**Background**

Assembly lines, grinding bays and welding stations use hand tools that are too heavy to hold all shift. Their operators need a retractable spring tool balancer: a unit that hangs overhead, carries the tool on a line and lets it float at any height. It sells in the middle of the market, so cost matters but safety comes first. Sales are planned at 20,000 a year.

**Goals**

- Balance tools of 5.5 to 8 kg. The pull stays within 15% of the tool's weight over the whole travel.
- Give at least 1.7 m of travel, at hand speeds up to 1 m/s, through two shifts a day.
- One fitter sets the balance with an ordinary spanner while the tool hangs, and can read the setting.
- If the spring breaks, the tool drops no more than 200 mm.
- The unit turns freely to follow the operator.
- The line can be changed on site without opening the housing. A worn spring can be exchanged without anyone handling it loose.

**Constraints**

- Overhead support: a closed eye of round bar up to 12 mm. A separate safety cable ends in a 10 mm link.
- Tools hang by a bail of up to 7 mm bar.
- A static pull of 400 N on the tool's attachment breaks nothing.
- Size: at most 200 mm wide, 165 mm deep and 430 mm high, hooks included.
- Mass: at most 4 kg, since it is hung from a ladder.
- Indoor use with dust, oil mist and knocks.
- The maker has machining, press, welding, moulding, coating and assembly shops. It buys from foundries, forges, sinterers, extruders, tube benders, spring and rubber firms, and fastener and rigging dealers.

The designer's answer:

## What the tool asks of the spring

Hoses and sockets change a tool's weight, so I rate the unit for 5 to 9 kg, or 49 to 88 N. Five times the rating is 440 N, above the 400 N asked. The hook also carries the unit itself, about 44 N.

A spiral spring gains torque with every turn, while the tool's weight stays the same. That conflict sets the layout.

| Choice | Alternative | Why it loses |
|---|---|---|
| Conical rope drum | Cylinder of 70 mm radius | 1.7 m takes 3.9 turns. At 0.37 N m a turn the torque gains 1.43 N m on the 3.8 N m of a 5.5 kg tool: ±19% |
| Spring in front of the drum | Spring inside the cone | Wound solid, the spring has a radius of 42 mm. The cone has about 41 mm left at the strip's 40 mm depth |
| Worm setting | Ratchet and pawl | To let off, the fitter must hold up to 3.5 N m by hand |
| Arrest pin that feels the spring | Centrifugal pawl | It must ignore 1 m/s. Set at 1.5 m/s, it trips after 115 mm; up to 116 mm to the next stop makes 231 mm |
| Hook 35 mm to the rope's side | Hook over the spindle | 88 N at 70 mm tips the case about 13°; offset, it leans about 3° either way |

## Cone and spring, sized together

The rope's radius grows from 36 to 70.2 mm over 5.7 turns, 6 mm a turn. Travel is π × (36 + 70.2) × 5.7 = 1,900 mm.

The strip is 40 x 0.8 mm and 6 m long. Its rate is 2π × 206,000 × (40 × 0.8³ / 12) / 5,970 = 370 N mm a turn. Pull is level where rate and cone agree: 370 / 6 = 62 N, or 6.3 kg. Away from that weight it drifts. With the error shared between both ends of the stroke, a 5 kg tool sees 45 to 53 N and a 9 kg tool 97 to 80 N, within 10% before friction.

Another 1.5 turns of rope stay on a cylinder behind the drum's rim. They pay out when the rope is changed, or if the tool is pulled past its stroke.

At full stroke and 9 kg, 80 N at 70.2 mm is 5.6 N m. I allow 5.8 N m, since touching coils stiffen the spring, so its mean bending stress is 6 × 5,800 / (40 × 0.8²) = 1,360 MPa. I estimate 1,480 MPa in the worst coil. That is high for endless life even in strip hardened to about 1,900 MPa, so the spring is a wearing part. It lives in a riveted steel cartridge, held to the drum by six M5 bolts and exchanged whole.

## Holding and reading the setting

The spring's inner end hooks into a bushing keyed to the spindle. A single-start worm turns a 15-tooth wheel cut on the spindle. Its lead angle is atan(1.5 / 18) = 4.8°, so it holds at rest with friction above 0.083 × cos 20° = 0.08. Greased steel is near 0.1; creep under vibration is to be tested. One worm turn changes the pull by 370 / 15 / 36 = 0.7 N. From 5 to 9 kg takes about 70 turns.

A 12-tooth pinion on the spindle's front end drives an 84-tooth ring inside the dial. One kilogram is about 60° on the dial.

## When the spring breaks

A pin in the cartridge wall is held inward by a small spring. Its outer end then clears four stop pins in the case by 1.45 mm. Coils that go slack or break spread to the wall and push the pin out 4 mm, so it overlaps a stop pin by 2.55 mm. The stops are at most 95° apart, which is 116 mm of rope at the largest radius.

The blow lands well outside the cartridge's 1 mm wall. A bracket with splayed feet spreads it along that wall.

## Changing the rope

A plunger under the case springs into one of twelve notches in the drum's rim. Its cross pin rests in a shallow notch when released and in a deep slot when locked. Drawn out one turn past the stroke, the rope bares its anchor plug, and one notch holds the plug at a window in the case. The swaged end stop comes out through the plug's hole.

An open window would let dust in and fingers reach the turning drum. A 2 mm acetal cover, held by two M4 bolts, closes it. It comes off only for this job, and hands stay out until the drum is locked.

## Hanging and size

The drum narrows toward the back, and the case follows it. The hook's boss stands in that space, 84.5 mm above the spindle and below the 90 mm rim radius, which saves height. The swivel shaft's head bears inside the case. The 5 mm hook rivet works in double shear: 484 N / 39 mm² = 12 MPa.

## Pieces, materials and processes

At 20,000 a year, dies and moulds pay for the larger shapes and headed pins save bar stock.

| Pieces | Material | Process and what it asks |
|---|---|---|
| Case, cover | aluminium A380 | Die casting, machining, powder coat; walls near 3 mm, draft |
| Drum | aluminium A380 | Die casting with two slides; ribs, open groove flanks |
| Hook | steel C45 | Drop forging; round sections, one flat parting |
| Spindle, worm | alloy steel 42CrMo4 | Turning, gear or thread cutting, hardening; tool run-out |
| Spiral spring | spring steel | Coiling hardened strip; generous hook radii |
| Spring bushing | sintered steel | Pressing; one outline along the axis |
| Spring case; safety bracket, latch | steel DC01 | Drawing; progressive stamping |
| Spring lid | galvanised steel DX51D | Blanking and piercing in one stroke |
| Safety boss | mild steel S235 | Turning; weldable |
| Hollow screws | free-cutting steel 11SMnPb30 | Turning from hexagon bar |
| Stop pins, safety pin, swivel shaft | bolt steel 23MnB4 | Cold heading, hardening |
| Lock plunger | cold-heading steel C10C | Cold heading |
| Collar | aluminium 6061-T4 | Cold forming a slug into a cup |
| Dial, rope guide | acetal (POM) | Injection moulding; draft |
| Window cover | acetal (POM) | Injection moulding, drilling; even wall |
| Buffer | rubber NBR | Compression moulding |
| Name plate | aluminium 1050-H14 | Printing, blanking, lacquer |

Bought parts are the 4 mm rope with its fittings, the screw-gate carabiner, sintered bronze bushes, key, rivets, the lock's cross pin, the worm's clip, plug, screws and washers. The small springs are coiled to order.

The drum bushes run easily. With the rope at the small end, one bush carries 88 N / (15 × 15) = 0.4 MPa at about 0.2 m/s. That is 0.08 MPa m/s, where oiled sintered bronze takes about 1.8.

## Order of assembly

1. Put the swivel shaft out through the case and rivet the hook on. Fit the drum lock.
2. Weld boss and bracket to the spring case. Fit spring, bushing and lid, rivet, then add the arrest pin.
3. Fit bushes, rope and plug to the drum, push the spindle through, and bolt on the cartridge.
4. Lower this group into the case. Fit stop pins, cover and worm.
5. Fit window cover, rope guide, buffer, collar, thimble and carabiner.
6. Tension against a test weight, then fit the dial to match.

## Check against the brief

| Target | Verdict |
|---|---|
| Tools of 5.5 to 8 kg | Met: 5 to 9 kg |
| Pull within 15% | Calculated within 10%; friction to be tested |
| Travel 1.7 m | Met: 1.9 m |
| 1 m/s, two shifts a day | To be tested, above all spring life |
| Setting by spanner, readable | 14 mm hexagon, dial with kilogram ticks; its figures and index mark aren't in the model yet; effort to be tested |
| Drop of 200 mm at most | 116 mm between stops; to be tested, since a pin that comes out late misses a stop |
| Free turning | The swivel turns 360°, but the safety cable, on the case 60 mm from its axis, winds round it; the slack needed is to be worked out |
| Rope changed through the housing | Met: window and drum lock |
| Spring exchanged safely | Never loose: the cartridge's 28 mm holes keep the 30 mm bushing in. Safe only once let off, as described below |
| 12 mm eye, 10 mm link, 7 mm bail | Met: openings of 15, 13 and 8 mm |
| 400 N static | Rope breaks at 9 kN, carabiner is rated 120 kg; castings, swaged ends and the fully wound spring to be tested |
| 200 x 165 x 430 mm | Met: about 184 x 147 x 383 mm |
| Mass 4 kg | Missed: 4.5 kg. The spring alone weighs 1.5 kg. Sized for the 8 kg and 1.7 m asked, it loses about 1.5 × (1 − 8 / 9 × 1.7 / 1.9) = 0.3 kg, and with it the reserve for hoses; the castings must lose the rest, and whatever the stroke stop adds |
| Dust, oil mist, knocks | Not shown: the rope guide's 10 mm slot lets dust and mist in; wear, and knocks on dial and window cover, to be tested |
| Middle-market cost | Not costed; pieces, tools and assembly are to be priced before release |

These weak spots remain, some with a change to make:

- Nothing stops the rope at the end of the rated stroke. The pull rises until the rope is all out. The spring may then hold 7.5 N m, or 6 × 7,500 / (40 × 0.8²) = 1,760 MPa, close to the strip's strength. No coil bends tighter than solid: the innermost, 23 mm in radius when free and 15.4 mm on the bushing, then reaches 206,000 × 0.4 × (1 / 15.4 − 1 / 23) = 1,770 MPa of about 1,900. The drum needs a stop that acts only after 5.7 turns, released only to change the rope and good for 400 N × 70.2 mm = 28 N m; room for it is to be checked.
- The arrest also catches when the spring is set below about 4.3 kg, so lighter tools cannot be hung.
- The dial goes round once between slack and 9 kg. A released spring is known by its limp rope, but a locked drum leaves the rope limp too. So can an arrested one, with up to 4.3 × 9.81 × 0.036 = 1.5 N m in the spring; slack is then still 84 / 12 × 15 − 4.7 × 70 / 4 = 23 worm turns away. The name plate on the cover must therefore warn, in a print that is still to be drawn: hold the rope, unlock the drum, let the worm off until the rope stays limp, and then 30 more turns before opening the housing.
- The arrest blow passes through a 1.5 mm land in the hollow screw. It must be sized for 9 kg falling 200 mm and drop-tested; a thicker land takes room from the pin's spring.

Open points, none of them in the model that follows yet:

- Stroke stop, arrest land, the dial's figures and index mark, and the name plate's warning hold up its release.
- So does the mass, unless the buyer allows more than 4 kg.

design.py (build123d, millimetres) builds the pieces and their assembly, and ends with product, the parts list, where each made piece names the folder of its shop programs. Part 1 of 2:

FILE: design.py
import math

from build123d import *


# Depths count back from the joint of cover and case, heights from the spindle, clock angles from the top.
AXIS_Z = 208.8
DRAFT = 1.5
RIM_R, MOUTH_R, WALL_R = 90, 85, 88
CONE_Y, BACK_Y, BACK_R, WALL = 47, 101, 50, 3  # the back follows the drum
LUG_CLOCKS = (47.5, 142.5, -142.5, -47.5)
LUG_R, LUG_W, LUG_L, LUG_FACE_Y, BOLT_R = 98, 19, 36, -10, 90
STOP_Y, STOP_D, STOP_L, STOP_HEAD, STOP_HEAD_H, STOP_SEAT_R = 22, 10, 17, 17, 3.5, 97.65
SET_SCREW_L, STOP_GROOVE_D, STOP_GROOVE_W = 8, 8.5, 4.9  # the set screw stands in a groove of the stop pin
EYE_Y, EYE_T, EYE_Z, EYE_R, EYE_HOLE = 17.5, 8.5, 101.5, 13, 13
WINDOW_Z, WINDOW_Y, LIP = (-41, 21), (23, 90), 12  # the lip carries the window's cover and its bolts
WINDOW_COVER_T, WINDOW_BOLTS, WINDOW_BOLT_Y, WINDOW_SEAT_R = 2, (-73, -121.5), 37, 92.9
FACE_Y, PLATE_D, PLATE_HOLE, PLATE_T = -16, 112, 66, 0.5
GAUGE_Z, GAUGE_D, GAUGE_H, RING_D, RING_Y, RECESS_D, RECESS_Y = 18, 51, 5.5, 65, -18.5, 56, -12.5
GAUGE_PIN_D, GAUGE_SEAT, GAUGE_HEAD, GAUGE_THREAD_L, GAUGE_WALL = 7, 3, 11, 7, 1.5  # DIN 923 M5
TICKS, TICK_STEP, TICK_R, GAUGE_CLOCK = 5, 60, (14, 21), 2.5

HOOK_X, HOOK_Y, HOOK_BOSS_Z, HOOK_LIFT = 35, 66, 84.5, 1
SHANK_D, SHANK_FLATS, SHANK_H, CROSS_RIVET_Z = 21, 19, 21, 10
SWIVEL_D, SWIVEL_L, SWIVEL_HEAD, SWIVEL_HEAD_H, SWIVEL_SEAT_Z = 12, 32, 17, 3.5, 71
THROAT_Z, THROAT_R = 62.5, 12
LATCH_PIVOT, LATCH_LEAN, LATCH_SWING = (-7.5, 0, 29), 5.5, 41
LATCH_T, LATCH_GAP, LATCH_WEB_X, LATCH_TOP, LATCH_BEND, LATCH_HOLE = 1, 13.6, -8.5, 29, 1, 4.2

# Drum and rope: the radius grows as the spring tightens
ROPE_D, ROPE_HOLE, ROPE_R, ROPE_Y = 4, 4.5, 36, 92
DRUM_TURNS, GROOVE_PITCH, GROOVE_RISE, GROOVE_RUN_OUT = 5.7, 6, 6, 0.3
DEAD_TURNS, DEAD_PITCH = 1.5, 4.8  # these stay on a cylinder behind the rim at full stroke
ROPE_TURNS, ANCHOR_R = DEAD_TURNS + DRUM_TURNS, ROPE_R + DRUM_TURNS * GROOVE_RISE
STROKE = round(math.pi * (ROPE_R + ANCHOR_R) * DRUM_TURNS, -1)  # 1.9 m
DRUM_Y, DRUM_R, DRUM_L, DRUM_RIM, HUB_Z = 40.5, 81.5, 55.5, 7, 2
CONE_Z = ROPE_Y - DRUM_Y - DRUM_TURNS * GROOVE_PITCH
ANCHOR_Z = CONE_Z - DEAD_TURNS * DEAD_PITCH
NOTCHES, NOTCH_R, NOTCH_W = 12, 76, 11.5  # one locks the drum at full stroke, with the anchor plug in the window
FLANGE_BOLT_COUNT, FLANGE_BOLT_R, FLANGE_BOLT_ANGLE, FLANGE_HOLE = 6, 76, 15, 5.3
ANCHOR_BEND, ANCHOR_PAD_X, END_STOP_D, END_STOP_L = 12, 56, 8, 14
PLUG_AT, PLUG_D, PLUG_L = (63, -21, ANCHOR_Z), 10, 8  # DIN 906 M10 x 1, whose taper of 1:16 binds in the hole; drawn straight
CONE_ANGLE = math.degrees(math.atan2(GROOVE_RISE, GROOVE_PITCH))

# Rope outlet: a slot under the line along which the rope leaves the cone, set in for the lean of the hanging case
OUTLET_Z, OUTLET_W, OUTLET_SLOT, OUTLET_INSET, GUIDE_W, GUIDE_T, GUIDE_SLOT = -65, 18.5, 13, 2.5, 17.5, 4, 10
ROPE_RUN = DRUM_TURNS * math.hypot(GROOVE_RISE, GROOVE_PITCH)
OUTLET_RUN = ROPE_RUN + 4
GUIDE_SCREWS = OUTLET_RUN + 23
OUTLET = Pos(ROPE_R, ROPE_Y) * Rot(0, 0, CONE_ANGLE - 90) * Pos(ROPE_RUN / 2, -OUTLET_INSET)

# Rope end: buffer, collar, thimble eye and carabiner
BUFFER_D, BUFFER_H, COLLAR_D, COLLAR_H, COLLAR_BORE, COLLAR_FLOOR = 25, 28, 21, 19, 16, 2.5
LOOP_R, LOOP_DROP, FERRULE_L, LOOP_TURN = 9, 61.5, 15, -75
CLIP_WIRE, CLIP_SMALL_R, CLIP_BIG_R, CLIP_WAIST_R, CLIP_WAIST, CLIP_FLARE, CLIP_TURN, CLIP_LEAN = 6.5, 8.5, 14.5, 6, 20, 17.5, 10, 1.5
GATE_FROM, GATE_TO, GATE_SWING, CLIP_NOSE, SLEEVE_FROM, SLEEVE_L, SLEEVE_TURNS = 12, 38, 42, 30.5, 21, 12, 6

# Spindle and gears as (module, teeth, shift)
SPINDLE_D, JOURNAL_D, SHOULDER_D, RUN_FIT = 15, 12, 19, 0.04
DRUM_BUSH, COVER_BUSH, BUSH_FLANGE, BUSH_PRESS = (15, 21, 15), (12, 18, 8), 3, 0.045  # s7 in H7
WHEEL, PINION, GAUGE_RING = (1.5, 15, 0.3), (0.5, 12, 0.3), (0.5, 84, 0.3)
WHEEL_BACKLASH, PINION_BACKLASH = 0.15, 0.05
TIP_Y, PINION_W, NECK_D, JOURNAL_Y, COVER_BOSS_Y, SHOULDER_Y, TAIL_Y = -16, 2, 5, -7.5, -4.2, 99.2, 127
LEAD_IN = (0.6, 2)  # the cone that finds drum bushes and spring bushing
WORM_X, WORM_Y, WHEEL_W, THRUST_Y, POCKET_Y, HOUSING_Y = -20.8, 113, 12, 119.5, 120, 128
KEY_W, KEY_L, KEY_Y, KEY_DEPTH = 5, 20, 18, 3  # DIN 6885 A
WORM_PITCH_D, WORM_L, WORM_BORE, WORM_NECK_D, WORM_PILOT_D, WORM_HEX = 18, 24, 22, 14, 8, 14
WORM_SEAT_Z, WORM_TOP_Z, WORM_MOUTH_Z, WORM_END_Z, CLIP_GROOVE_Z = 17, 23, -25, -40, 23.2
WORM_LEAD = math.pi * WHEEL[0]
LEAD_ANGLE = math.degrees(math.atan(WHEEL[0] / WORM_PITCH_D))

# Spring cartridge
CUP_R, CUP_T, CUP_H, CUP_BEND, FLANGE_R, LID_T = 67.5, 1, 42.2, 2.5, DRUM_R, 0.8
CUP_Y = DRUM_Y - LID_T - CUP_H
ARBOR_D, ARBOR_Y, ARBOR_L, CENTRE_HOLE = 30, -1, 40.3, 28  # case and lid keep the bushing captive
STRIP_W, STRIP_T, STRIP_Y, HOOK_BEND = 40, 0.8, -0.9, 3.6
STRIP_FREE_R = (23, 51, 77, 79, 80)  # the free coil, at even steps along the strip
INNER_PITCH, OUTER_PITCH = 2, 1.2
# With the rope in, 20.9 coils carry 5 kg and 25.5 carry 9 kg, within 10 % over the stroke; the fall arrest catches at 20.1.
# A full stroke at 9 kg ends at 5.8 N m and 1480 MPa in the worst coil, with 1.8 turns to spare: the rope runs out before the spring is solid.
SLACK_COILS, FULL_COILS = 18.5, 25.5
HALF_COILS = round(2 * FULL_COILS) - 1

# Fall arrest and drum lock share their hollow screw, which is tightened on its head; springs as (active coils, free length)
PIN_STEM_D, PIN_HEAD_D, PIN_PLAY = 6, 10, 0.1
COIL_D, COIL_WIRE, SAFETY_COIL, LOCK_COIL = 7.6, 0.6, (2.5, 11), (5, 20)
HOLLOW_D, HOLLOW_PITCH, HOLLOW_L, HOLLOW_HEX, HOLLOW_HEAD, HOLLOW_FLOOR = 12, 1, 5.5, 13, 2, 1.5
HOLLOW_NEST, HOLLOW_MOUTH, HOLLOW_RELIEF, HOLLOW_CHAMFER = 8, (9, 2.2), (10.6, 1.5), 0.6
HOLLOW_TAP_L, HOLLOW_BORE_L, LOCK_GUIDE_L = 7, 8.5, 24
NEST_Z = HOLLOW_HEAD - HOLLOW_FLOOR
SAFETY_SEAT_R, SAFETY_TIP_R = CUP_R + CUP_T, 79.2
SAFETY_END_R = SAFETY_SEAT_R + HOLLOW_BORE_L
SAFETY_BOSS_D, SAFETY_NECK, SAFETY_PILOT, SAFETY_HOLE = 19, (16, 2), (14, 1.2), 6.2
SAFETY_NOSE_L, SAFETY_COLLAR_D, SAFETY_COLLAR = 5.2, 8.8, 1.2
BRACKET_W, BRACKET_T, BRACKET_BEND, BRACKET_TOP, BRACKET_FOOT, FOOT_ANGLE = 24, 1.5, 1.5, 26, 12, 20.5
SAFETY_ANGLE = 225  # between two bolts, on the side that the coils leave when the spring pulls on its outer hook
SAFETY_TRAVEL = HOLLOW_BORE_L - HOLLOW_L + HOLLOW_MOUTH[1] - SAFETY_COLLAR
LOCK_TIP_R, LOCK_HEAD_L, LOCK_L, LOCK_SEAT_R, LOCK_TRAVEL, LOCK_LIFT = 83, 9, 31.5, 101, 6, 3.5
SAFETY_COIL_L = HOLLOW_BORE_L + NEST_Z - SAFETY_COLLAR
LOCK_COIL_L = LOCK_SEAT_R + NEST_Z - LOCK_TIP_R - LOCK_HEAD_L

# Drum lock: a slotted boss under the case, and the cross pin that two fingers pull
LOCK_Y, LOCK_BOSS_D, LOCK_END_R, LOCK_LAND_R = 46.5, 26, 116, 112
HANDLE_D, HANDLE_L, HANDLE_R = 3, 50, 111

ON_FLOOR = (Align.CENTER, Align.CENTER, Align.MIN)


def clock(angle, r, y):
    return (r * math.sin(math.radians(angle)), y, r * math.cos(math.radians(angle)))


def polar(angle, r):
    return (r * math.cos(math.radians(angle)), r * math.sin(math.radians(angle)))


def at_depth(y):
    """A sketch plane seen from the front; its normal points forward."""
    return Plane.XZ.offset(-y)


def outline(corners, plane=Plane.XY):
    """A face from corners (u, v), or (u, v, radius) where they are rounded."""
    with BuildSketch(plane) as sketch:
        Polygon(*[c[:2] for c in corners], align=None)
        for u, v, radius in (c for c in corners if len(c) == 3):
            fillet(sketch.vertices().sort_by_distance((u, v, 0))[0], radius)
    return sketch.sketch


def turned(corners):
    """A solid of revolution about Z from corners (r, z)."""
    with BuildPart() as body:
        revolve(outline(corners, Plane.XZ))
    return body.part


def tube(outer, bore, length):
    return turned([(bore / 2, 0), (outer / 2, 0), (outer / 2, length), (bore / 2, length)])


def rod(path, d):
    with BuildPart() as body:
        with BuildSketch(Plane(path @ 0, z_dir=path % 0)):
            Circle(d / 2)
        sweep(path=path)
    return body.part


def drill(holes):
    """Cuts the holes of a table, with their drill points and plain threads."""
    cuts = []
    for hole in holes:
        r, depth = hole["d"] / 2, hole["depth"]
        mouth = [(hole["tap"] / 2, -1), (hole["tap"] / 2, hole["tap_depth"]), (r, hole["tap_depth"])] if "tap" in hole else [(r, -1)]
        cuts.append(Plane(hole["at"], z_dir=hole["along"]) * turned([(0, -1), *mouth, (r, depth), (0, depth + 0.6 * r)]))
    add(cuts, mode=Mode.SUBTRACT)


def gear(module, teeth, shift, backlash, tip=1, root=1.25, helix=0):
    """A 20 degree involute outline with a tooth on +X."""
    pitch_r, pressure = module * teeth / 2 / math.cos(math.radians(helix)), math.radians(20)
    base_r, tip_r, root_r = pitch_r * math.cos(pressure), pitch_r + module * (shift + tip), pitch_r + module * (shift - root)
    thick = module * (math.pi / 2 + 2 * shift * math.tan(pressure)) - backlash
    start_r = max(base_r, root_r)

    def flank(tooth, side, r):
        roll = math.acos(min(base_r / r, 1))
        half = thick / 2 / pitch_r + math.tan(pressure) - pressure - math.tan(roll) + roll
        return polar(360 * tooth / teeth + side * math.degrees(half), r)

    with BuildLine() as tooth:
        for side in (-1, 1):
            ThreePointArc(*[flank(0, side, r) for r in (start_r, (start_r + tip_r) / 2, tip_r)])
            if root_r < start_r:
                Line(flank(0, side, root_r), flank(0, side, start_r))
        RadiusArc(flank(0, 1, tip_r), flank(0, -1, tip_r), tip_r)
        RadiusArc(flank(1, -1, root_r), flank(0, 1, root_r), root_r)
    return Face(Wire([Rot(0, 0, 360 * k / teeth) * edge for k in range(teeth) for edge in tooth.edges()]))


# Housing

COVER_BOLT_HOLES = [dict(at=clock(a, BOLT_R, 0), along=(0, 1, 0), d=5, depth=20, tap=6, tap_depth=16) for a in LUG_CLOCKS]
GUIDE_HOLES = [dict(at=tuple((OUTLET * Pos(s * GUIDE_SCREWS / 2, 0, OUTLET_Z)).position), along=(0, 0, 1), d=3.3, depth=13, tap=4, tap_depth=10) for s in (-1, 1)]
SET_SCREW_HOLES = [dict(at=clock(a, BOLT_R, LUG_L + 2), along=(0, -1, 0), d=4.2, depth=16, tap=5, tap_depth=14) for a in LUG_CLOCKS]
WINDOW_HOLES = [dict(at=clock(a, WALL_R + 3.25, WINDOW_BOLT_Y), along=clock(a, -1, 0), d=3.3, depth=9, tap=4, tap_depth=8) for a in WINDOW_BOLTS]
CROSS_HOLES = [
    *[dict(at=clock(a, STOP_SEAT_R, STOP_Y), along=clock(a, -1, 0), d=STOP_D, depth=15) for a in LUG_CLOCKS],
    dict(at=(HOOK_X, HOOK_Y, HOOK_BOSS_Z), along=(0, 0, -1), d=SWIVEL_D + 0.2, depth=18),
    dict(at=(0, EYE_Y - EYE_T / 2, EYE_Z), along=(0, 1, 0), d=EYE_HOLE, depth=EYE_T + 1),
]


def lugs(end_y, draft):
    """The four lugs, from the joint face on; the one by the rope outlet has a plumb flank."""
    half, root = LUG_W / 2, 72
    with BuildPart() as body:
        with BuildSketch(at_depth(0)):
            for angle in LUG_CLOCKS:
                flare = 22 if angle == LUG_CLOCKS[1] else 3
                add(outline([(half + 3, root), (half, LUG_R, 2.5), (-half, LUG_R, 2.5), (-half - flare, root)]), rotation=-angle)
        extrude(amount=-end_y, taper=draft)
        fillet(body.edges().filter_by_position(Axis.Y, end_y - 0.1, end_y + 0.1), 1.2)
    return body.part


def make_case_room():
    """The hollow of the case, with the pockets of the worm wheel and of the swivel shaft's head"""
    floor = BACK_Y - WALL
    with BuildPart() as room:
        revolve(outline([(0, 0), (MOUTH_R, 0), (MOUTH_R - 1, CONE_Y, 3), (BACK_R - 1.5, floor, 3), (15.5, floor, 1),
                         (14.5, POCKET_Y, 0.8), (0, POCKET_Y)]), Axis.Y)
        with BuildSketch(at_depth(HOOK_Y + 10)):
            with Locations((HOOK_X, SWIVEL_SEAT_Z - 25)):
                RectangleRounded(19, 50, 1)
        extrude(amount=38, taper=-0.6)
        with BuildSketch(at_depth(0)):  # cores out the wide lug
            with PolarLocations(MOUTH_R - 2, 1, 97 - LUG_CLOCKS[1]):
                SlotCenterToCenter(8, 8)
        extrude(amount=WALL - LUG_L, taper=DRAFT)
        with BuildSketch(Plane(OUTLET * Pos(-1, -4, -51.5) * Rot(4, 0, 0))):  # blunts the lip of the rope outlet
            SlotOverall(OUTLET_RUN, 9)
        extrude(amount=15)
    return room.part


def make_window():
    """The opening for changing the rope; it widens outward."""
    with BuildPart() as window:
        with BuildSketch(Plane.YZ.offset(-WALL_R - 8)):
            with Locations((sum(WINDOW_Y) / 2, sum(WINDOW_Z) / 2)):
                RectangleRounded(WINDOW_Y[1] - WINDOW_Y[0], WINDOW_Z[1] - WINDOW_Z[0], 3)
        extrude(amount=68, taper=DRAFT)
    return window.part


def make_case_casting():
    with BuildPart() as lips:
        revolve(outline([(0, 15), (WALL_R - 1, 15), (WALL_R + 3.5, 27, 6), (WALL_R + 3, CONE_Y, 3), (58, WINDOW_Y[1] + 3),
                         (50, WINDOW_Y[1] + 6), (0, WINDOW_Y[1] + 6)]), Axis.Y)
        low, high = WINDOW_Z[0] - LIP, WINDOW_Z[1] + LIP
        extrude(outline([(-96, low - 1), (-25, low - 8), (-25, high + 8), (-96, high + 1)], at_depth(0)), -95, taper=DRAFT, mode=Mode.INTERSECT)
    with BuildPart() as eye:
        top = EYE_Z + EYE_R
        extrude(outline([(-16.5, 80), (16.5, 80), (EYE_R, top, EYE_R), (-EYE_R, top, EYE_R)], at_depth(EYE_Y)), EYE_T, both=True)
        front, back = EYE_Y - EYE_T / 2, EYE_Y + EYE_T / 2
        extrude(outline([(front - 0.7, 79), (back + 0.7, 79), (back - 0.5, 116), (front + 0.5, 116)], Plane.YZ), 20, both=True, mode=Mode.INTERSECT)
        fillet([e for f in eye.faces().sort_by(SortBy.AREA)[-2:] for e in f.edges() if e.center().Z > 81], 1.5)
    with BuildPart() as worm_housing:
        with BuildSketch(at_depth(BACK_Y - 2)):
            with Locations((WORM_X, (WORM_TOP_Z + WORM_MOUTH_Z) / 2)):
                Rectangle(WORM_BORE + 8, WORM_TOP_Z - WORM_MOUTH_Z)
        extrude(amount=-28.5, taper=DRAFT)
        fillet(worm_housing.faces().sort_by(Axis.Y)[-1].edges().filter_by(Axis.Z), 13)
    with BuildPart() as lock_boss:  # z points down
        r = LOCK_BOSS_D / 2
        add(turned([(0, 70), (r + 1, 70), (r, LOCK_END_R, 0.8), (10.3, LOCK_END_R), (9.7, LOCK_SEAT_R), (0, LOCK_SEAT_R)]))
        for floor, turn in ((HANDLE_R - HANDLE_D / 2, 90), (HANDLE_R - HANDLE_D / 2 - LOCK_TRAVEL, 0)):  # release notch, lock slot
            with BuildSketch(Plane.XY.offset(floor)):
                Rectangle(2 * LOCK_BOSS_D, HANDLE_D + 0.6, rotation=turn)
            extrude(amount=14, taper=-3, mode=Mode.SUBTRACT)
        with BuildSketch(Plane.XY.offset(LOCK_LAND_R)):  # the handle swings over these two quarters
            with Locations((8, -8), (-8, 8)):
                Rectangle(16, 16)
        extrude(amount=5, mode=Mode.SUBTRACT)
        add(Pos(0, r + 1) * turned([(0, 80), (3.5, 80), (2.5, 108, 1), (0, 108)]))

    with BuildPart() as case:
        revolve(outline([(0, 0), (RIM_R, 0), (RIM_R - 0.1, 4, 1), (WALL_R, 6, 3), (WALL_R - 0.8, CONE_Y + 1, 6),
                         (BACK_R, BACK_Y, 6), (0, BACK_Y)]), Axis.Y)
        add(lugs(LUG_L, DRAFT))
        fillet(case.edges(Select.NEW).filter_by_position(Axis.Y, 0.1, LUG_L + 1), 2.5)
        add([lips.part, eye.part, worm_housing.part, Pos(0, LOCK_Y) * Rot(180, 0, 0) * lock_boss.part])
        revolve(outline([(0, BACK_Y - 1), (18.3, BACK_Y - 1), (17.5, POCKET_Y + 3.5, 3), (10.5, POCKET_Y + 3.5, 1),
                         (10, HOUSING_Y, 1), (0, HOUSING_Y)]), Axis.Y)

        with Locations((HOOK_X, HOOK_Y, 0)):
            add(turned([(0, 25), (16.2, 25), (15.2, HOOK_BOSS_Z - 6, 6), (12.5, HOOK_BOSS_Z, 1.5), (0, HOOK_BOSS_Z)]))
        with BuildSketch(at_depth(CONE_Y - 4)):
            add(outline([(HOOK_X - 14, 35), (HOOK_X + 15, 35), (HOOK_X + 14, 75.5, 4), (HOOK_X - 13, 75.5, 4)]))
        extrude(amount=CONE_Y - 4 - HOOK_Y, taper=DRAFT)

        for run, width in ((OUTLET_RUN, OUTLET_W), (GUIDE_SCREWS, 8)):  # rope outlet, with a rib for each screw
            with BuildSketch(Plane(OUTLET).offset(OUTLET_Z)):
                SlotCenterToCenter(run, width)
            trunk = extrude(amount=4 - OUTLET_Z, taper=-0.8, mode=Mode.PRIVATE)
            add(trunk.fillet(4, trunk.edges().group_by(Axis.Z)[-1]))
        with BuildSketch(Plane(OUTLET).offset(OUTLET_Z)):
            SlotCenterToCenter(OUTLET_RUN, OUTLET_SLOT)
        extrude(amount=60, taper=2, mode=Mode.SUBTRACT)

        add([make_case_room(), make_window()], mode=Mode.SUBTRACT)
    return case.part


def make_case():
    with BuildPart() as case:
        add(make_case_casting())
        drill(COVER_BOLT_HOLES + GUIDE_HOLES + SET_SCREW_HOLES + CROSS_HOLES + WINDOW_HOLES)
        with Locations(at_depth(HOUSING_Y)):
            Cylinder(JOURNAL_D / 2, 20, mode=Mode.SUBTRACT)
        with Locations((WORM_X, WORM_Y, WORM_MOUTH_Z)):
            Cylinder(WORM_BORE / 2, WORM_SEAT_Z - WORM_MOUTH_Z, align=ON_FLOOR, mode=Mode.SUBTRACT)
            Cylinder(WORM_PILOT_D / 2, WORM_TOP_Z - WORM_MOUTH_Z, align=ON_FLOOR, mode=Mode.SUBTRACT)
        with Locations((0, LOCK_Y, -LOCK_SEAT_R)):  # M12 x 1 and the plunger's guide
            for d, depth in ((HOLLOW_D, HOLLOW_TAP_L), (HOLLOW_D - HOLLOW_PITCH, HOLLOW_BORE_L), (PIN_HEAD_D, LOCK_GUIDE_L)):
                Cylinder(d / 2, depth, align=ON_FLOOR, mode=Mode.SUBTRACT)
    return case.part


COVER_LUG_HOLES = [dict(at=clock(a, BOLT_R, LUG_FACE_Y), along=(0, 1, 0), d=6.6, depth=11) for a in LUG_CLOCKS]
COVER_HOLES = [
    dict(at=(0, RECESS_Y, GAUGE_Z), along=(0, 1, 0), d=4.2, depth=11, tap=5, tap_depth=9),
    dict(at=(0, RECESS_Y, 0), along=(0, 1, 0), d=COVER_BUSH[1], depth=10),
]


def make_cover_room():
    """The hollow of the cover, with the bosses of gauge and bush"""
    with BuildPart() as room:
        revolve(outline([(0, 2), (82, 2), (81.5, -1.5), (77.5, -6.5, 2), (58.5, FACE_Y + WALL, 8), (0, FACE_Y + WALL)]), Axis.Y)
        for z, d, y in ((GAUGE_Z, RECESS_D + 6, RECESS_Y + WALL), (0, 26, COVER_BOSS_Y), (GAUGE_Z, 13, RECESS_Y + GAUGE_THREAD_L)):
            with BuildSketch(at_depth(FACE_Y + 1)):
                with Locations((0, z)):
                    Circle(d / 2)
            extrude(amount=FACE_Y + 1 - y, taper=3, mode=Mode.SUBTRACT)
    return room.part


def make_cover_casting():
    with BuildPart() as cover:
        spigot = MOUTH_R - 0.25
        revolve(outline([(0, 2), (spigot - 0.2, 2), (spigot, 0), (RIM_R, 0), (RIM_R - 0.2, -4, 2), (83.5, -4.5, 2),
                         (80, -9, 3), (59, FACE_Y, 10), (0, FACE_Y)]), Axis.Y)
        add(lugs(LUG_FACE_Y, 3))
        roots = cover.edges(Select.NEW).filter_by_position(Axis.Y, LUG_FACE_Y + 0.01, -0.1)
        fillet([e for e in roots if e.center().X < 55 or e.center().Z > 0], 1.5)  # the plumb flank runs out flat
        with Locations(at_depth(0).location * Pos(0, GAUGE_Z)):
            add(turned([(0, -FACE_Y - 1), (RING_D / 2 + 0.1, -FACE_Y - 1), (RING_D / 2 - 0.2, -RING_Y, 1.5), (0, -RING_Y)]))
            add(turned([(0, -RECESS_Y), (RECESS_D / 2 - 0.2, -RECESS_Y, 0.5), (RECESS_D / 2 + 0.3, -RING_Y), (0, -RING_Y)]), mode=Mode.SUBTRACT)
        add(make_cover_room(), mode=Mode.SUBTRACT)
    return cover.part


def make_cover():
    with BuildPart() as cover:
        add(make_cover_casting())
        drill(COVER_LUG_HOLES + COVER_HOLES)
    return cover.part


def make_window_cover():
    """A shell that lies on the window's lip, with a flat seat for each bolt."""
    t, r, end = WINDOW_COVER_T, WALL_R + 3, WINDOW_Y[1] + 3
    with BuildPart() as cover:
        revolve(outline([(r - 2.5, 19), (r + 0.5, 27, 6), (r, CONE_Y, 3), (58, end), (58 + 1.23 * t, end),
                         (r + t, CONE_Y + t / 3, 3 + t), (r + 0.5 + t, 27 - t / 6, 6 + t), (r - 2.5 + 1.07 * t, 19)]), Axis.Y)
        low, high = WINDOW_Z[0] - LIP, WINDOW_Z[1] + LIP
        extrude(outline([(-98, low), (-30, low - 1.5), (-30, high + 1.5), (-98, high)], at_depth(0)), -95, mode=Mode.INTERSECT)
        for angle in WINDOW_BOLTS:
            with Locations(Plane(clock(angle, WINDOW_SEAT_R, WINDOW_BOLT_Y), z_dir=clock(angle, 1, 0))):
                Cylinder(2.25, 10, mode=Mode.SUBTRACT)
                Cylinder(4.5, 2, align=ON_FLOOR, mode=Mode.SUBTRACT)
    return cover.part


def make_name_plate():
    with BuildPart() as plate:
        with BuildSketch():
            Circle(PLATE_D / 2)
            with Locations((0, GAUGE_Z)):
                Circle(PLATE_HOLE / 2, mode=Mode.SUBTRACT)
        extrude(amount=PLATE_T)
    return plate.part


def make_gauge():
    """A dial with a tick for each kilogram."""
    web, bore, r = GAUGE_H - GAUGE_WALL, GAUGE_PIN_D / 2 + 0.1, GAUGE_D / 2
    with BuildPart() as gauge:
        add(turned([(0, 0), (24, 0), (24.2, web), (r, web), (r - 0.1, GAUGE_H, 0.6), (0, GAUGE_H)]))
        extrude(gear(*GAUGE_RING, -0.15, tip=1.25, root=0.8), web, dir=(0, 0, 1), mode=Mode.SUBTRACT)
        add(turned([(0, 0), (5.3, 0), (5.4, 0.6), (7.8, 1.6), (8.3, web), (0, web)]))
        with Locations((0, 0, GAUGE_H)):
            CounterBoreHole(bore, GAUGE_HEAD / 2 + 0.75, GAUGE_H - GAUGE_SEAT + 0.3)
        with BuildSketch(Plane.XY.offset(GAUGE_H)):
            with BuildLine(mode=Mode.PRIVATE):
                arc = CenterArc((0, 0), TICK_R[0], 90, TICK_STEP * (TICKS - 1))
            SlotArc(arc, 1)
            with PolarLocations(sum(TICK_R) / 2, TICKS, 90, TICK_STEP * TICKS):
                Rectangle(TICK_R[1] - TICK_R[0], 0.8)
            with PolarLocations(TICK_R[0] + 1.5, TICKS - 1, 90 + TICK_STEP / 2, TICK_STEP * (TICKS - 1)):
                Rectangle(3, 0.6)
        extrude(amount=-0.4, mode=Mode.SUBTRACT)
    return gauge.part


def headed_pin(d, length, head, high):
    """Outline of a pin whose head bears at z = 0."""
    return [(0, -length), (d / 2 - 0.5, -length), (d / 2, 0.5 - length), (d / 2, 0), (head / 2, 0, 0.4), (head / 2, high, 1.5), (0, high)]


STOP_PIN = headed_pin(STOP_D - PIN_PLAY, STOP_L, STOP_HEAD, STOP_HEAD_H)
STOP_GROOVE = [BOLT_R - STOP_SEAT_R + s * STOP_GROOVE_W / 2 for s in (-1, 1)]
SWIVEL_SHAFT = headed_pin(SWIVEL_D - PIN_PLAY, SWIVEL_L, SWIVEL_HEAD, SWIVEL_HEAD_H)
SWIVEL_HOLES = [dict(at=(0, -SWIVEL_D / 2, SWIVEL_SEAT_Z - HOOK_BOSS_Z - HOOK_LIFT - CROSS_RIVET_Z), along=(0, 1, 0), d=5.1, depth=13)]


def make_stop_pin():
    with BuildPart() as pin:
        add(turned(STOP_PIN))
        with Locations((0, 0, STOP_GROOVE[0])):
            add(tube(STOP_HEAD, STOP_GROOVE_D, STOP_GROOVE_W), mode=Mode.SUBTRACT)
    return pin.part


def make_rope_guide():
    with BuildPart() as guide:
        with BuildSketch():
            SlotCenterToCenter(GUIDE_SCREWS - 3, GUIDE_W)
        extrude(amount=GUIDE_T, taper=2)
        with BuildSketch():
            SlotCenterToCenter(OUTLET_RUN, GUIDE_SLOT)
        extrude(amount=GUIDE_T, taper=-3, mode=Mode.SUBTRACT)
        fillet(guide.edges().group_by(Axis.Z)[-1], 1)
        with Locations(*[(s * GUIDE_SCREWS / 2, 0, GUIDE_T) for s in (-1, 1)]):
            CounterSinkHole(2.25, 4.6, counter_sink_angle=90)  # ISO 10642 M4
    return guide.part


# Top hook

HOOK_HOLES = [
    dict(at=(0, -SHANK_FLATS / 2, CROSS_RIVET_Z), along=(0, 1, 0), d=5.1, depth=SHANK_FLATS + 1),
    dict(at=(LATCH_PIVOT[0], -1.5, LATCH_PIVOT[2]), along=(0, 1, 0), d=LATCH_HOLE, depth=5),
]
SHANK_BORE_L = 18


def make_swivel_shaft():
    with BuildPart() as shaft:
        add(turned(SWIVEL_SHAFT))
        drill(SWIVEL_HOLES)
    return shaft.part


def make_hook_forging():
    bow = [(-42, 14, 12), (-10, 14.5, 12), (22, 14.5, 12), (54, 14.5, 12), (86, 14, 12), (118, 13.5, 12), (150, 12.5, 11.5), (178, 11, 10.5)]
    rows = [(1.5, 19, 13, 12), (2.5, 28, 12.5, 12), (6, 39, 12.5, 12),  # x, z, width, thickness
            *[(polar(a, THROAT_R + w / 2)[0], THROAT_Z + polar(a, THROAT_R + w / 2)[1], w, t) for a, w, t in bow],
            (-19, 57, 8.5, 8), (-22, 54, 6, 5.5), (-25, 53, 4.2, 4.2)]
    spine = Spline(*[(x, 0, z) for x, z, *_ in rows])
    with BuildPart() as hook:
        for x, z, width, thick in rows:
            way = spine.tangent_at((x, 0, z))
            with BuildSketch(Plane((x, 0, z), x_dir=(way.Z, 0, -way.X), z_dir=way)):
                Ellipse(width / 2, thick / 2)
        loft()
        with Locations(Plane(spine @ 1, z_dir=spine % 1)):
            Sphere(2.4)
        add(turned([(0, 0), (SHANK_D / 2, 0), (SHANK_D / 2, SHANK_H, 3), (5, SHANK_H + 2), (0, SHANK_H + 2)]))
        with Locations(*[(0, s * (SHANK_FLATS / 2 + 2), 0) for s in (-1, 1)]):
            Box(SHANK_D, 4, 2 * SHANK_H + 4, mode=Mode.SUBTRACT)
        with BuildSketch(Plane.XZ):  # ear for the latch
            add(outline([(-9.5, SHANK_H - 4), (2, SHANK_H - 4), (3, 38), (-13, 33.5, 5)]))
        extrude(amount=1.5, both=True, taper=7)
    return hook.part


def make_hook():
    with BuildPart() as hook:
        add(make_hook_forging())
        Cylinder(SWIVEL_D / 2, SHANK_BORE_L, align=ON_FLOOR, mode=Mode.SUBTRACT)
        drill(HOOK_HOLES)
    return hook.part


LATCH_CHEEK = [(LATCH_WEB_X, 2), (-5, 2, 0.5), (-4.5, -5, 3.5), (2.5, -5, 4), (12, 7, 8), (15.5, 22, 1.5), (3, 23, 14), (-5, LATCH_TOP, 1), (LATCH_WEB_X, LATCH_TOP)]


def make_latch():
    """A channel that straddles the hook; the origin is its pivot."""
    outer, inner, web = LATCH_GAP / 2 + LATCH_T, LATCH_GAP / 2, LATCH_WEB_X + LATCH_T
    with BuildPart() as latch:
        extrude(outline([(20, outer), (LATCH_WEB_X, outer, LATCH_BEND + LATCH_T), (LATCH_WEB_X, -outer, LATCH_BEND + LATCH_T), (20, -outer),
                         (20, -inner), (web, -inner, LATCH_BEND), (web, inner, LATCH_BEND), (20, inner)]), 30, both=True)
        extrude(outline(LATCH_CHEEK, Plane.XZ), 10, both=True, mode=Mode.INTERSECT)
        Cylinder(LATCH_HOLE / 2, 20, rotation=(90, 0, 0), mode=Mode.SUBTRACT)
    return latch.part


# Double torsion spring astride the hook's ear: 82 N mm shut, which is 3.2 N at the latch's tip, and 1200 MPa open
TORSION_WIRE, TORSION_R, TORSION_PITCH, TORSION_WRAP, TORSION_LEG, TORSION_TURN, TORSION_PRELOAD = 0.9, 3.4, 0.93, 1592, 12, 9.5, 38
BRIDGE_W, BRIDGE_BEND = 4.2, 1.8


def torsion_line():
    """From one leg on the latch's web over the bridge on the hook's neck to the other leg."""
    with BuildLine() as half:
        coil = Helix(TORSION_PITCH, TORSION_PITCH * TORSION_WRAP / 360, TORSION_R, center=(0, 0, BRIDGE_W / 2))
        Line(coil @ 1, coil @ 1 + polar(TORSION_WRAP + 90, TORSION_LEG))
    with BuildLine() as line:
        FilletPolyline(*[(TORSION_R, y, s * BRIDGE_W / 2) for y, s in ((0, -1), (-TORSION_LEG, -1), (-TORSION_LEG, 1), (0, 1))], radius=BRIDGE_BEND)
        add(half.line)
        mirror(half.line, Plane.XY)
    return line.wire()


def make_latch_spring():
    return rod(torsion_line(), TORSION_WIRE)


# Drum, spindle and worm

FLANGE_BOLTS = [polar(FLANGE_BOLT_ANGLE + 360 * k / FLANGE_BOLT_COUNT, FLANGE_BOLT_R) for k in range(FLANGE_BOLT_COUNT)]
LID_RIVETS, LID_RIVET_HOLE = [polar(60 + 120 * k, FLANGE_BOLT_R) for k in range(3)], 3.2
DRUM_BOLT_HOLES = [dict(at=(x, y, 0), along=(0, 0, 1), d=4.2, depth=10.5, tap=5, tap_depth=9) for x, y in FLANGE_BOLTS]
PLUG_HOLES = [
    dict(at=(DRUM_R, *PLUG_AT[1:]), along=(-1, 0, 0), d=10.5, depth=DRUM_R - PLUG_AT[0]),
    dict(at=PLUG_AT, along=(-1, 0, 0), d=9, depth=11, tap=PLUG_D, pitch=1, tap_depth=9.5),
]


def rope_at(turns):
    """Radius and height of the rope's centre, so many turns from the anchor."""
    live = max(turns - DEAD_TURNS, 0)
    return ANCHOR_R - live * GROOVE_RISE, ANCHOR_Z + (turns - live) * DEAD_PITCH + live * GROOVE_PITCH


def on_cone(z, offset):
    return ANCHOR_R + offset - (z - CONE_Z) * GROOVE_RISE / GROOVE_PITCH, z


def rope_turns():
    """The rope's centre line on the drum, from the anchor on, by half turns."""
    with BuildLine() as line:
        for k in range(math.ceil(2 * ROPE_TURNS)):
            r, z = rope_at(k / 2)
            rise, pitch = (0, DEAD_PITCH) if k / 2 < DEAD_TURNS else (GROOVE_RISE, GROOVE_PITCH)
            half = Helix(math.hypot(pitch, rise), pitch * min(0.5, ROPE_TURNS - k / 2), r,
                         center=(0, 0, z), cone_angle=-math.degrees(math.atan2(rise, pitch)), mode=Mode.PRIVATE)
            add(Rot(0, 0, 180 * k) * half)
    return line.wire()


def make_drum_cone():
    crest = 2
    knee = on_cone(CONE_Z + 2.8, crest)
    return turned([(0, 0), (DRUM_R, 0), (DRUM_R, DRUM_RIM - 0.8), (DRUM_R - 0.5, DRUM_RIM - 0.3), (knee[0], DRUM_RIM), knee, on_cone(DRUM_L, crest), (0, DRUM_L)])


def make_drum_room():
    """The hollow between hub, ribs, bolt bosses and anchor pad, and the lock's notches in the rim."""
    top, wall = DRUM_L - WALL, -6.5
    knee = on_cone(CONE_Z - 1.5, wall)
    with BuildPart() as room:
        add(turned([(0, 0), (DRUM_R - 2.6, 0), (DRUM_R - WALL, DRUM_RIM - WALL, 1), (knee[0] + 0.6, DRUM_RIM - WALL, 1.5), (*knee, 3),
                    (*on_cone(top, wall), 2), (15, top, 2), (13.7, HUB_Z), (0, HUB_Z)]))
        with BuildSketch(Plane.XY.offset(12)):
            with PolarLocations(42, FLANGE_BOLT_COUNT, FLANGE_BOLT_ANGLE):
                Rectangle(60, 1.8)
        extrude(amount=top - 11, taper=-1.3, mode=Mode.SUBTRACT)
        with BuildSketch():
            with PolarLocations(FLANGE_BOLT_R + 4, FLANGE_BOLT_COUNT, FLANGE_BOLT_ANGLE):
                SlotCenterToCenter(8, 10)
        extrude(amount=DRUM_RIM, taper=-4, mode=Mode.SUBTRACT)
        with BuildSketch(Plane.XY.offset(27)):
            with Locations((ANCHOR_PAD_X + 13, -16)):
                RectangleRounded(26, 27, 2)
        extrude(amount=-25, taper=1, mode=Mode.SUBTRACT)
        with BuildSketch():
            with PolarLocations(NOTCH_R + 5, NOTCHES):
                RectangleRounded(10, NOTCH_W, 1)
        extrude(amount=DRUM_RIM, taper=3)
    return room.part


def make_drum_casting():
    floor_r, ramp, inside = ANCHOR_R - ROPE_D / 2 - 0.1, ANCHOR_BEND - ROPE_D / 2 - 0.1, ANCHOR_PAD_X - 4
    with BuildPart() as keyhole:  # the rope dives through this slot to its end stop
        extrude(outline([(inside, PLUG_AT[1]), (75, PLUG_AT[1] - 1), (75, 1.5), (floor_r, 1), (floor_r, -ramp, ramp), (inside, -ramp - 0.1)]), 30)
        with Locations((0, 0, ANCHOR_Z)):
            add(turned([(inside, -2), (80, -2.6), (80, 4.5), (floor_r - 0.3, 4.2), (floor_r - 0.3, 2.3), (inside, 2)]), mode=Mode.INTERSECT)
    with BuildLine(Plane.XZ) as groove:
        floor = CenterArc((0.1, 0), ROPE_D / 2 + 0.1, 108, 152)
        Polyline(floor @ 0, floor @ 0 + polar(60, 0.8), floor @ 1 + (floor % 1) * 5.8, floor @ 1)
    places = [rope_at(k / 24) for k in range(round(24 * (ROPE_TURNS + GROOVE_RUN_OUT)) + 1)]
    sections = [Rot(0, 0, 15 * k) * Pos(r, 0, z) * Wire(groove.line.edges()) for k, (r, z) in enumerate(places)]
    with BuildPart() as drum:
        add(make_drum_cone())
        add([make_drum_room(), keyhole.part], mode=Mode.SUBTRACT)
        add([Solid.make_loft(sections[k:k + 13]) for k in range(0, len(sections) - 1, 12)], mode=Mode.SUBTRACT)
    return drum.part


def make_drum():
    with BuildPart() as drum:
        add(make_drum_casting())
        Cylinder(DRUM_BUSH[1] / 2, DRUM_L, align=ON_FLOOR, mode=Mode.SUBTRACT)
        drill(DRUM_BOLT_HOLES + PLUG_HOLES)
    return drum.part


def spindle_outline(stock=0):
    """The turned blank, from the pinion back; stock is left on the journals for grinding."""
    journal, seat = (JOURNAL_D - RUN_FIT) / 2 + stock, (SPINDLE_D - RUN_FIT) / 2 + stock
    pinion, wheel = (m * (z / 2 + 1 + x) for m, z, x in (PINION, WHEEL))
    front, back = WORM_Y - WHEEL_W / 2, WORM_Y + WHEEL_W / 2
    return [(0, TIP_Y), (pinion, TIP_Y), (pinion, TIP_Y + PINION_W), (NECK_D / 2, TIP_Y + PINION_W), (NECK_D / 2, JOURNAL_Y),
            (journal - 1 - stock, JOURNAL_Y), (journal, JOURNAL_Y + 0.8 + stock), (journal, ARBOR_Y),
            (seat - LEAD_IN[0] - stock, ARBOR_Y), (seat, ARBOR_Y + LEAD_IN[1] * (1 + stock / LEAD_IN[0])), (seat, SHOULDER_Y),
            (SHOULDER_D / 2, SHOULDER_Y), (SHOULDER_D / 2, front), (wheel, front), (wheel, back), (SHOULDER_D / 2, back),
            (SHOULDER_D / 2, THRUST_Y), (journal, THRUST_Y), (journal, TAIL_Y - 0.5 - stock), (journal - 0.5 - stock, TAIL_Y), (0, TAIL_Y)]


def make_spindle():
    twist = math.degrees(WHEEL_W * math.sin(math.radians(LEAD_ANGLE)) / (WHEEL[0] * WHEEL[1] / 2))
    with BuildSketch() as gaps:
        Circle(15)
        add(gear(*WHEEL, WHEEL_BACKLASH, tip=1.1, helix=LEAD_ANGLE), mode=Mode.SUBTRACT)
    with BuildPart() as spindle:
        add(turned(spindle_outline()))
        with Locations(Location((0, 0, WORM_Y - WHEEL_W / 2), -twist / 2)):
            add(Solid.extrude_linear_with_rotation(gaps.sketch.face(), (0, 0, 0), (0, 0, WHEEL_W), twist), mode=Mode.SUBTRACT)
        with BuildSketch(Plane.XY.offset(TIP_Y)):
            Circle(5)
            add(gear(*PINION, PINION_BACKLASH, tip=1.1), mode=Mode.SUBTRACT)
        extrude(amount=PINION_W, mode=Mode.SUBTRACT)
        with BuildSketch(Plane((KEY_DEPTH - SPINDLE_D / 2, 0, KEY_Y), x_dir=(0, 0, 1), z_dir=(-1, 0, 0))):
            SlotOverall(KEY_L, KEY_W)
        extrude(amount=KEY_W, mode=Mode.SUBTRACT)
    return spindle.part


WORM_TIP_R, WORM_ROOT_R = WORM_PITCH_D / 2 + WHEEL[0], WORM_PITCH_D / 2 - 1.2 * WHEEL[0]
WORM_ROOT_W, WORM_PLAY, WORM_JOURNAL_Z, WORM_HEX_L = 1.1, 0.1, -18, 12
WORM_CHAMFER = WORM_TIP_R - WORM_NECK_D / 2
CLIP_GROOVE = (6, 0.75)  # DIN 6799 6
PILOT_R, JOURNAL_R = (WORM_PILOT_D - WORM_PLAY) / 2, (WORM_BORE - WORM_PLAY) / 2
WORM_BLANK = [
    (0, WORM_END_Z), (7, WORM_END_Z), (8, WORM_END_Z + 1), (8, WORM_MOUTH_Z - 1), (JOURNAL_R, WORM_MOUTH_Z - 1), (JOURNAL_R, WORM_JOURNAL_Z),
    (WORM_NECK_D / 2, WORM_JOURNAL_Z), (WORM_NECK_D / 2, -WORM_L / 2), (WORM_TIP_R, WORM_CHAMFER - WORM_L / 2),
    (WORM_TIP_R, WORM_L / 2 - WORM_CHAMFER), (WORM_NECK_D / 2, WORM_L / 2), (WORM_NECK_D / 2, WORM_SEAT_Z - 1), (PILOT_R, WORM_SEAT_Z - 1),
    (PILOT_R, WORM_TOP_Z + 2.5), (PILOT_R - 0.5, WORM_TOP_Z + 3), (0, WORM_TOP_Z + 3),
]


def make_worm():
    """Single start, right hand, self-locking."""
    deep = WORM_TIP_R - WORM_ROOT_R + 0.3
    root, mouth = WORM_ROOT_W / 2, WORM_ROOT_W / 2 + deep * math.tan(math.radians(20))
    with BuildPart() as groove:
        with BuildLine():
            Helix(WORM_LEAD, WORM_LEAD, WORM_PITCH_D / 2)
        sweep(outline([(WORM_ROOT_R, -root), (WORM_ROOT_R + deep, -mouth), (WORM_ROOT_R + deep, mouth), (WORM_ROOT_R, root)], Plane.XZ), is_frenet=True)
    with BuildPart() as worm:
        add(turned(WORM_BLANK), rotation=(0, 0, 45))
        for k in range(-3, 3):
            add(Pos(0, 0, k * WORM_LEAD) * Rot(0, 0, 180) * groove.part, mode=Mode.SUBTRACT)
        with Locations((0, 0, CLIP_GROOVE_Z)):
            add(tube(10, *CLIP_GROOVE), mode=Mode.SUBTRACT)
        with BuildSketch(Plane.XY.offset(WORM_END_Z)):
            Circle(10)
            RegularPolygon(WORM_HEX / 2, 6, major_radius=False, mode=Mode.SUBTRACT)
        extrude(amount=WORM_HEX_L, mode=Mode.SUBTRACT)
    return worm.part


# Spring cartridge

FIRST_COIL_R, LAST_COIL_R = (ARBOR_D + STRIP_T) / 2, CUP_R + CUP_T / 2 - HOOK_BEND
COIL_RADII = [FIRST_COIL_R + k / 2 * (INNER_PITCH + (OUTER_PITCH - INNER_PITCH) * k / (2 * HALF_COILS)) for k in range(HALF_COILS)]
RUN_OUT_R = (LAST_COIL_R + FIRST_COIL_R) / 2 + sum(COIL_RADII[1::2]) - sum(COIL_RADII[::2])
STRIP_BENDS = [(HOOK_BEND, 100), *[(r, 180) for r in COIL_RADII], (RUN_OUT_R, 180), (HOOK_BEND, -170)]  # radius, angle
STRIP_TAIL = 2
STRIP_HEADING = polar(90 - STRIP_BENDS[0][1], 1)
STRIP_START = Vector(FIRST_COIL_R - HOOK_BEND, 0) + Vector(polar(-STRIP_BENDS[0][1], HOOK_BEND)) - Vector(STRIP_HEADING) * STRIP_TAIL
SLOT_EDGE, SLOT_BACK, SLOT_MOUTH, SLOT_FOOT, SLOT_SPAN = 3.15, 6.2, -2.5, STRIP_Y - CUP_Y - 0.3, (CUP_R - 2, CUP_R + 7)
HOOK_SLOT = [(SLOT_EDGE, SLOT_FOOT), (SLOT_BACK, SLOT_FOOT), (SLOT_BACK, CUP_H + 1), (SLOT_MOUTH, CUP_H + 1), (SLOT_MOUTH, CUP_H - 4), (SLOT_EDGE, CUP_H - 4)]


def strip_line(bends):
    """The centre line of the spiral spring, from its inner hook on."""
    with BuildLine() as line:
        last = PolarLine(STRIP_START, STRIP_TAIL, direction=STRIP_HEADING)
        for radius, angle in bends:
            last = JernArc(last @ 1, last % 1, radius, angle)
        PolarLine(last @ 1, STRIP_TAIL, direction=last % 1)
    return line.wire()


def make_spiral_spring():
    """Wound for 9 kg."""
    with BuildPart() as spring:
        with BuildSketch(Plane(STRIP_START, x_dir=(0, 0, 1), z_dir=STRIP_HEADING)):
            Rectangle(STRIP_W, STRIP_T)
        sweep(path=strip_line(STRIP_BENDS))
    return spring.part


def make_spring_bushing():
    with BuildPart() as bushing:
        with BuildSketch():
            Circle(ARBOR_D / 2)
            Circle(SPINDLE_D / 2 + 0.03, mode=Mode.SUBTRACT)
            with Locations((-SPINDLE_D / 2, 0)):
                RectangleRounded(4.6, KEY_W + 0.06, 0.25, mode=Mode.SUBTRACT)  # DIN 6885
            nose = HOOK_BEND - STRIP_T / 2 - 0.02  # the spring's inner hook lies round this nose
            with BuildLine():
                arc = CenterArc((FIRST_COIL_R - HOOK_BEND, 0), nose, -130, 120)
                Polyline(arc @ 1, (16, 2), (16, -4.8), ((arc @ 0).X - 0.8, -4.8), arc @ 0 - (0.8, 0), arc @ 0)
            make_face(mode=Mode.SUBTRACT)
            fillet(vertices().group_by(Axis.Y)[0], 0.8)
        extrude(amount=ARBOR_L)
    return bushing.part


def make_cup():
    """The spring case as drawn, before piercing."""
    outer, bend = CUP_R + CUP_T, CUP_BEND + CUP_T
    return turned([(0, 0), (outer, 0, bend), (outer, CUP_H - CUP_T, CUP_BEND), (FLANGE_R, CUP_H - CUP_T), (FLANGE_R, CUP_H),
                   (CUP_R, CUP_H, bend), (CUP_R, CUP_T, CUP_BEND), (0, CUP_T)])


def make_spring_case():
    with BuildPart() as cup:
        add(make_cup())
        Hole(CENTRE_HOLE / 2)
        with Locations(*FLANGE_BOLTS):
            Hole(FLANGE_HOLE / 2)
        with Locations(*LID_RIVETS):
            Hole(LID_RIVET_HOLE / 2)
        with Locations(Plane((*polar(SAFETY_ANGLE, CUP_R), STOP_Y - CUP_Y), z_dir=polar(SAFETY_ANGLE, 1))):
            Cylinder((SAFETY_PILOT[0] + PIN_PLAY) / 2, 6, mode=Mode.SUBTRACT)
        extrude(outline(HOOK_SLOT, Plane.YZ.offset(SLOT_SPAN[0])), SLOT_SPAN[1] - SLOT_SPAN[0], mode=Mode.SUBTRACT)  # takes the spring's outer hook
    return cup.part


def make_spring_lid():
    with BuildPart() as lid:
        add(tube(2 * FLANGE_R, CENTRE_HOLE, LID_T))
        with Locations(*FLANGE_BOLTS):
            Hole(FLANGE_HOLE / 2)
        with Locations(*LID_RIVETS):
            Hole(LID_RIVET_HOLE / 2)
    return lid.part


# Fall arrest and drum lock; z points away from the spindle

STEM_R, HEAD_R = ((d - PIN_PLAY) / 2 for d in (PIN_STEM_D, PIN_HEAD_D))
SAFETY_PIN = [(0, -SAFETY_NOSE_L), (STEM_R, -SAFETY_NOSE_L, 0.3), (STEM_R, 0), (SAFETY_COLLAR_D / 2, 0), (SAFETY_COLLAR_D / 2, SAFETY_COLLAR),
              (STEM_R, SAFETY_COLLAR, 0.2), (STEM_R, SAFETY_TIP_R - SAFETY_SEAT_R, 0.3), (0, SAFETY_TIP_R - SAFETY_SEAT_R)]
LOCK_PLUNGER = [(0, 0), (HEAD_R, 0, 0.5), (HEAD_R, LOCK_HEAD_L, 0.2), (STEM_R, LOCK_HEAD_L, 0.2), (STEM_R, LOCK_L, 0.5), (0, LOCK_L)]
PLUNGER_HOLES = [dict(at=(0, -STEM_R, HANDLE_R - LOCK_TIP_R), along=(0, 1, 0), d=HANDLE_D, depth=8)]
BRACKET_Z = HOLLOW_BORE_L - SAFETY_NECK[1]
BRACKET_KNEE = Vector(BRACKET_TOP / 2, BRACKET_Z + BRACKET_T / 2)  # the middle of the sheet, from here to the toe
BRACKET_HEEL, BRACKET_TOE = (Vector(s * BRACKET_FOOT / 2, SAFETY_SEAT_R + BRACKET_T / 2).rotate(Axis.Z, -FOOT_ANGLE) - (0, SAFETY_SEAT_R) for s in (-1, 1))


def make_safety_boss():
    """Its pilot stands in the spring case's wall and its neck in the bracket; it guides the pin's nose."""
    (neck, _), (pilot, pilot_l) = SAFETY_NECK, SAFETY_PILOT
    with BuildPart() as boss:
        add(turned([(0, -pilot_l), (pilot / 2, -pilot_l), (pilot / 2, 0), (SAFETY_BOSS_D / 2, 0), (SAFETY_BOSS_D / 2, BRACKET_Z),
                    (neck / 2, BRACKET_Z), (neck / 2, HOLLOW_BORE_L), (0, HOLLOW_BORE_L)]))
        with Locations((0, 0, HOLLOW_BORE_L)):
            CounterBoreHole(SAFETY_HOLE / 2, (HOLLOW_D - HOLLOW_PITCH) / 2, HOLLOW_BORE_L)
            Hole(HOLLOW_D / 2, HOLLOW_TAP_L)  # M12 x 1
    return boss.part


def make_safety_bracket():
    """A bridge over the boss, whose feet lead the blow of an arrested fall into the spring case's wall."""
    side = [(p.X, p.Y) for p in (BRACKET_KNEE, BRACKET_HEEL, BRACKET_TOE)]
    with BuildPart() as bracket:
        with BuildLine(Plane.YZ) as line:
            FilletPolyline(*[(-y, z) for y, z in side[::-1]], *side, radius=BRACKET_BEND + BRACKET_T / 2)
        path = Wire(line.line.edges())
        with BuildSketch(Plane(path @ 0, x_dir=(1, 0, 0), z_dir=path % 0)):
            Rectangle(BRACKET_W, BRACKET_T)
        sweep(path=path)
        Hole((SAFETY_NECK[0] + PIN_PLAY) / 2)
    return bracket.part


def make_safety_pin():
    return turned(SAFETY_PIN)


def make_lock_plunger():
    with BuildPart() as plunger:
        add(turned(LOCK_PLUNGER))
        drill(PLUNGER_HOLES)
    return plunger.part


def make_hollow_screw():
    """M12 x 1; its head seats at z = 0, the spring nests in it, and the step in its mouth stops the safety pin."""
    with BuildPart() as screw:
        with BuildSketch():
            RegularPolygon(HOLLOW_HEX / 2, 6, major_radius=False)
        extrude(amount=HOLLOW_HEAD)
        with Locations(Plane.XY.offset(-HOLLOW_L)):
            Cylinder(HOLLOW_D / 2, HOLLOW_L, align=ON_FLOOR)
            chamfer(screw.faces().sort_by(Axis.Z)[0].edges(), HOLLOW_CHAMFER)
            for d, depth in (HOLLOW_MOUTH, (HOLLOW_NEST, HOLLOW_L + NEST_Z)):
                Cylinder(d / 2, depth, align=ON_FLOOR, mode=Mode.SUBTRACT)
        with Locations((0, 0, -HOLLOW_RELIEF[1])):
            add(tube(HOLLOW_HEX, *HOLLOW_RELIEF), mode=Mode.SUBTRACT)
        Hole(PIN_STEM_D / 2)
    return screw.part


def make_coil_spring(length):
    """The room that the coils take"""
    return tube(COIL_D, COIL_D - 2 * COIL_WIRE, length)


# Rope set

BUFFER_BORE = ROPE_D - 0.4  # grips the rope
BUFFER = [(BUFFER_BORE / 2, 0), (BUFFER_D / 2, 0), (BUFFER_D / 2 - 0.5, BUFFER_H, 2), (BUFFER_BORE / 2, BUFFER_H)]
COLLAR = [(COLLAR_BORE / 2, 0), (COLLAR_D / 2, 0, 0.5), (COLLAR_D / 2, COLLAR_H, 0.5), (ROPE_HOLE / 2, COLLAR_H),
          (ROPE_HOLE / 2, COLLAR_H - COLLAR_FLOOR), (COLLAR_BORE / 2, COLLAR_H - COLLAR_FLOOR, 0.4)]
FERRULE_TOP = -BUFFER_H - COLLAR_FLOOR
LEG_X = ROPE_D / 2 + 0.05


def make_buffer():
    return turned(BUFFER)


def make_collar():
    return turned(COLLAR)
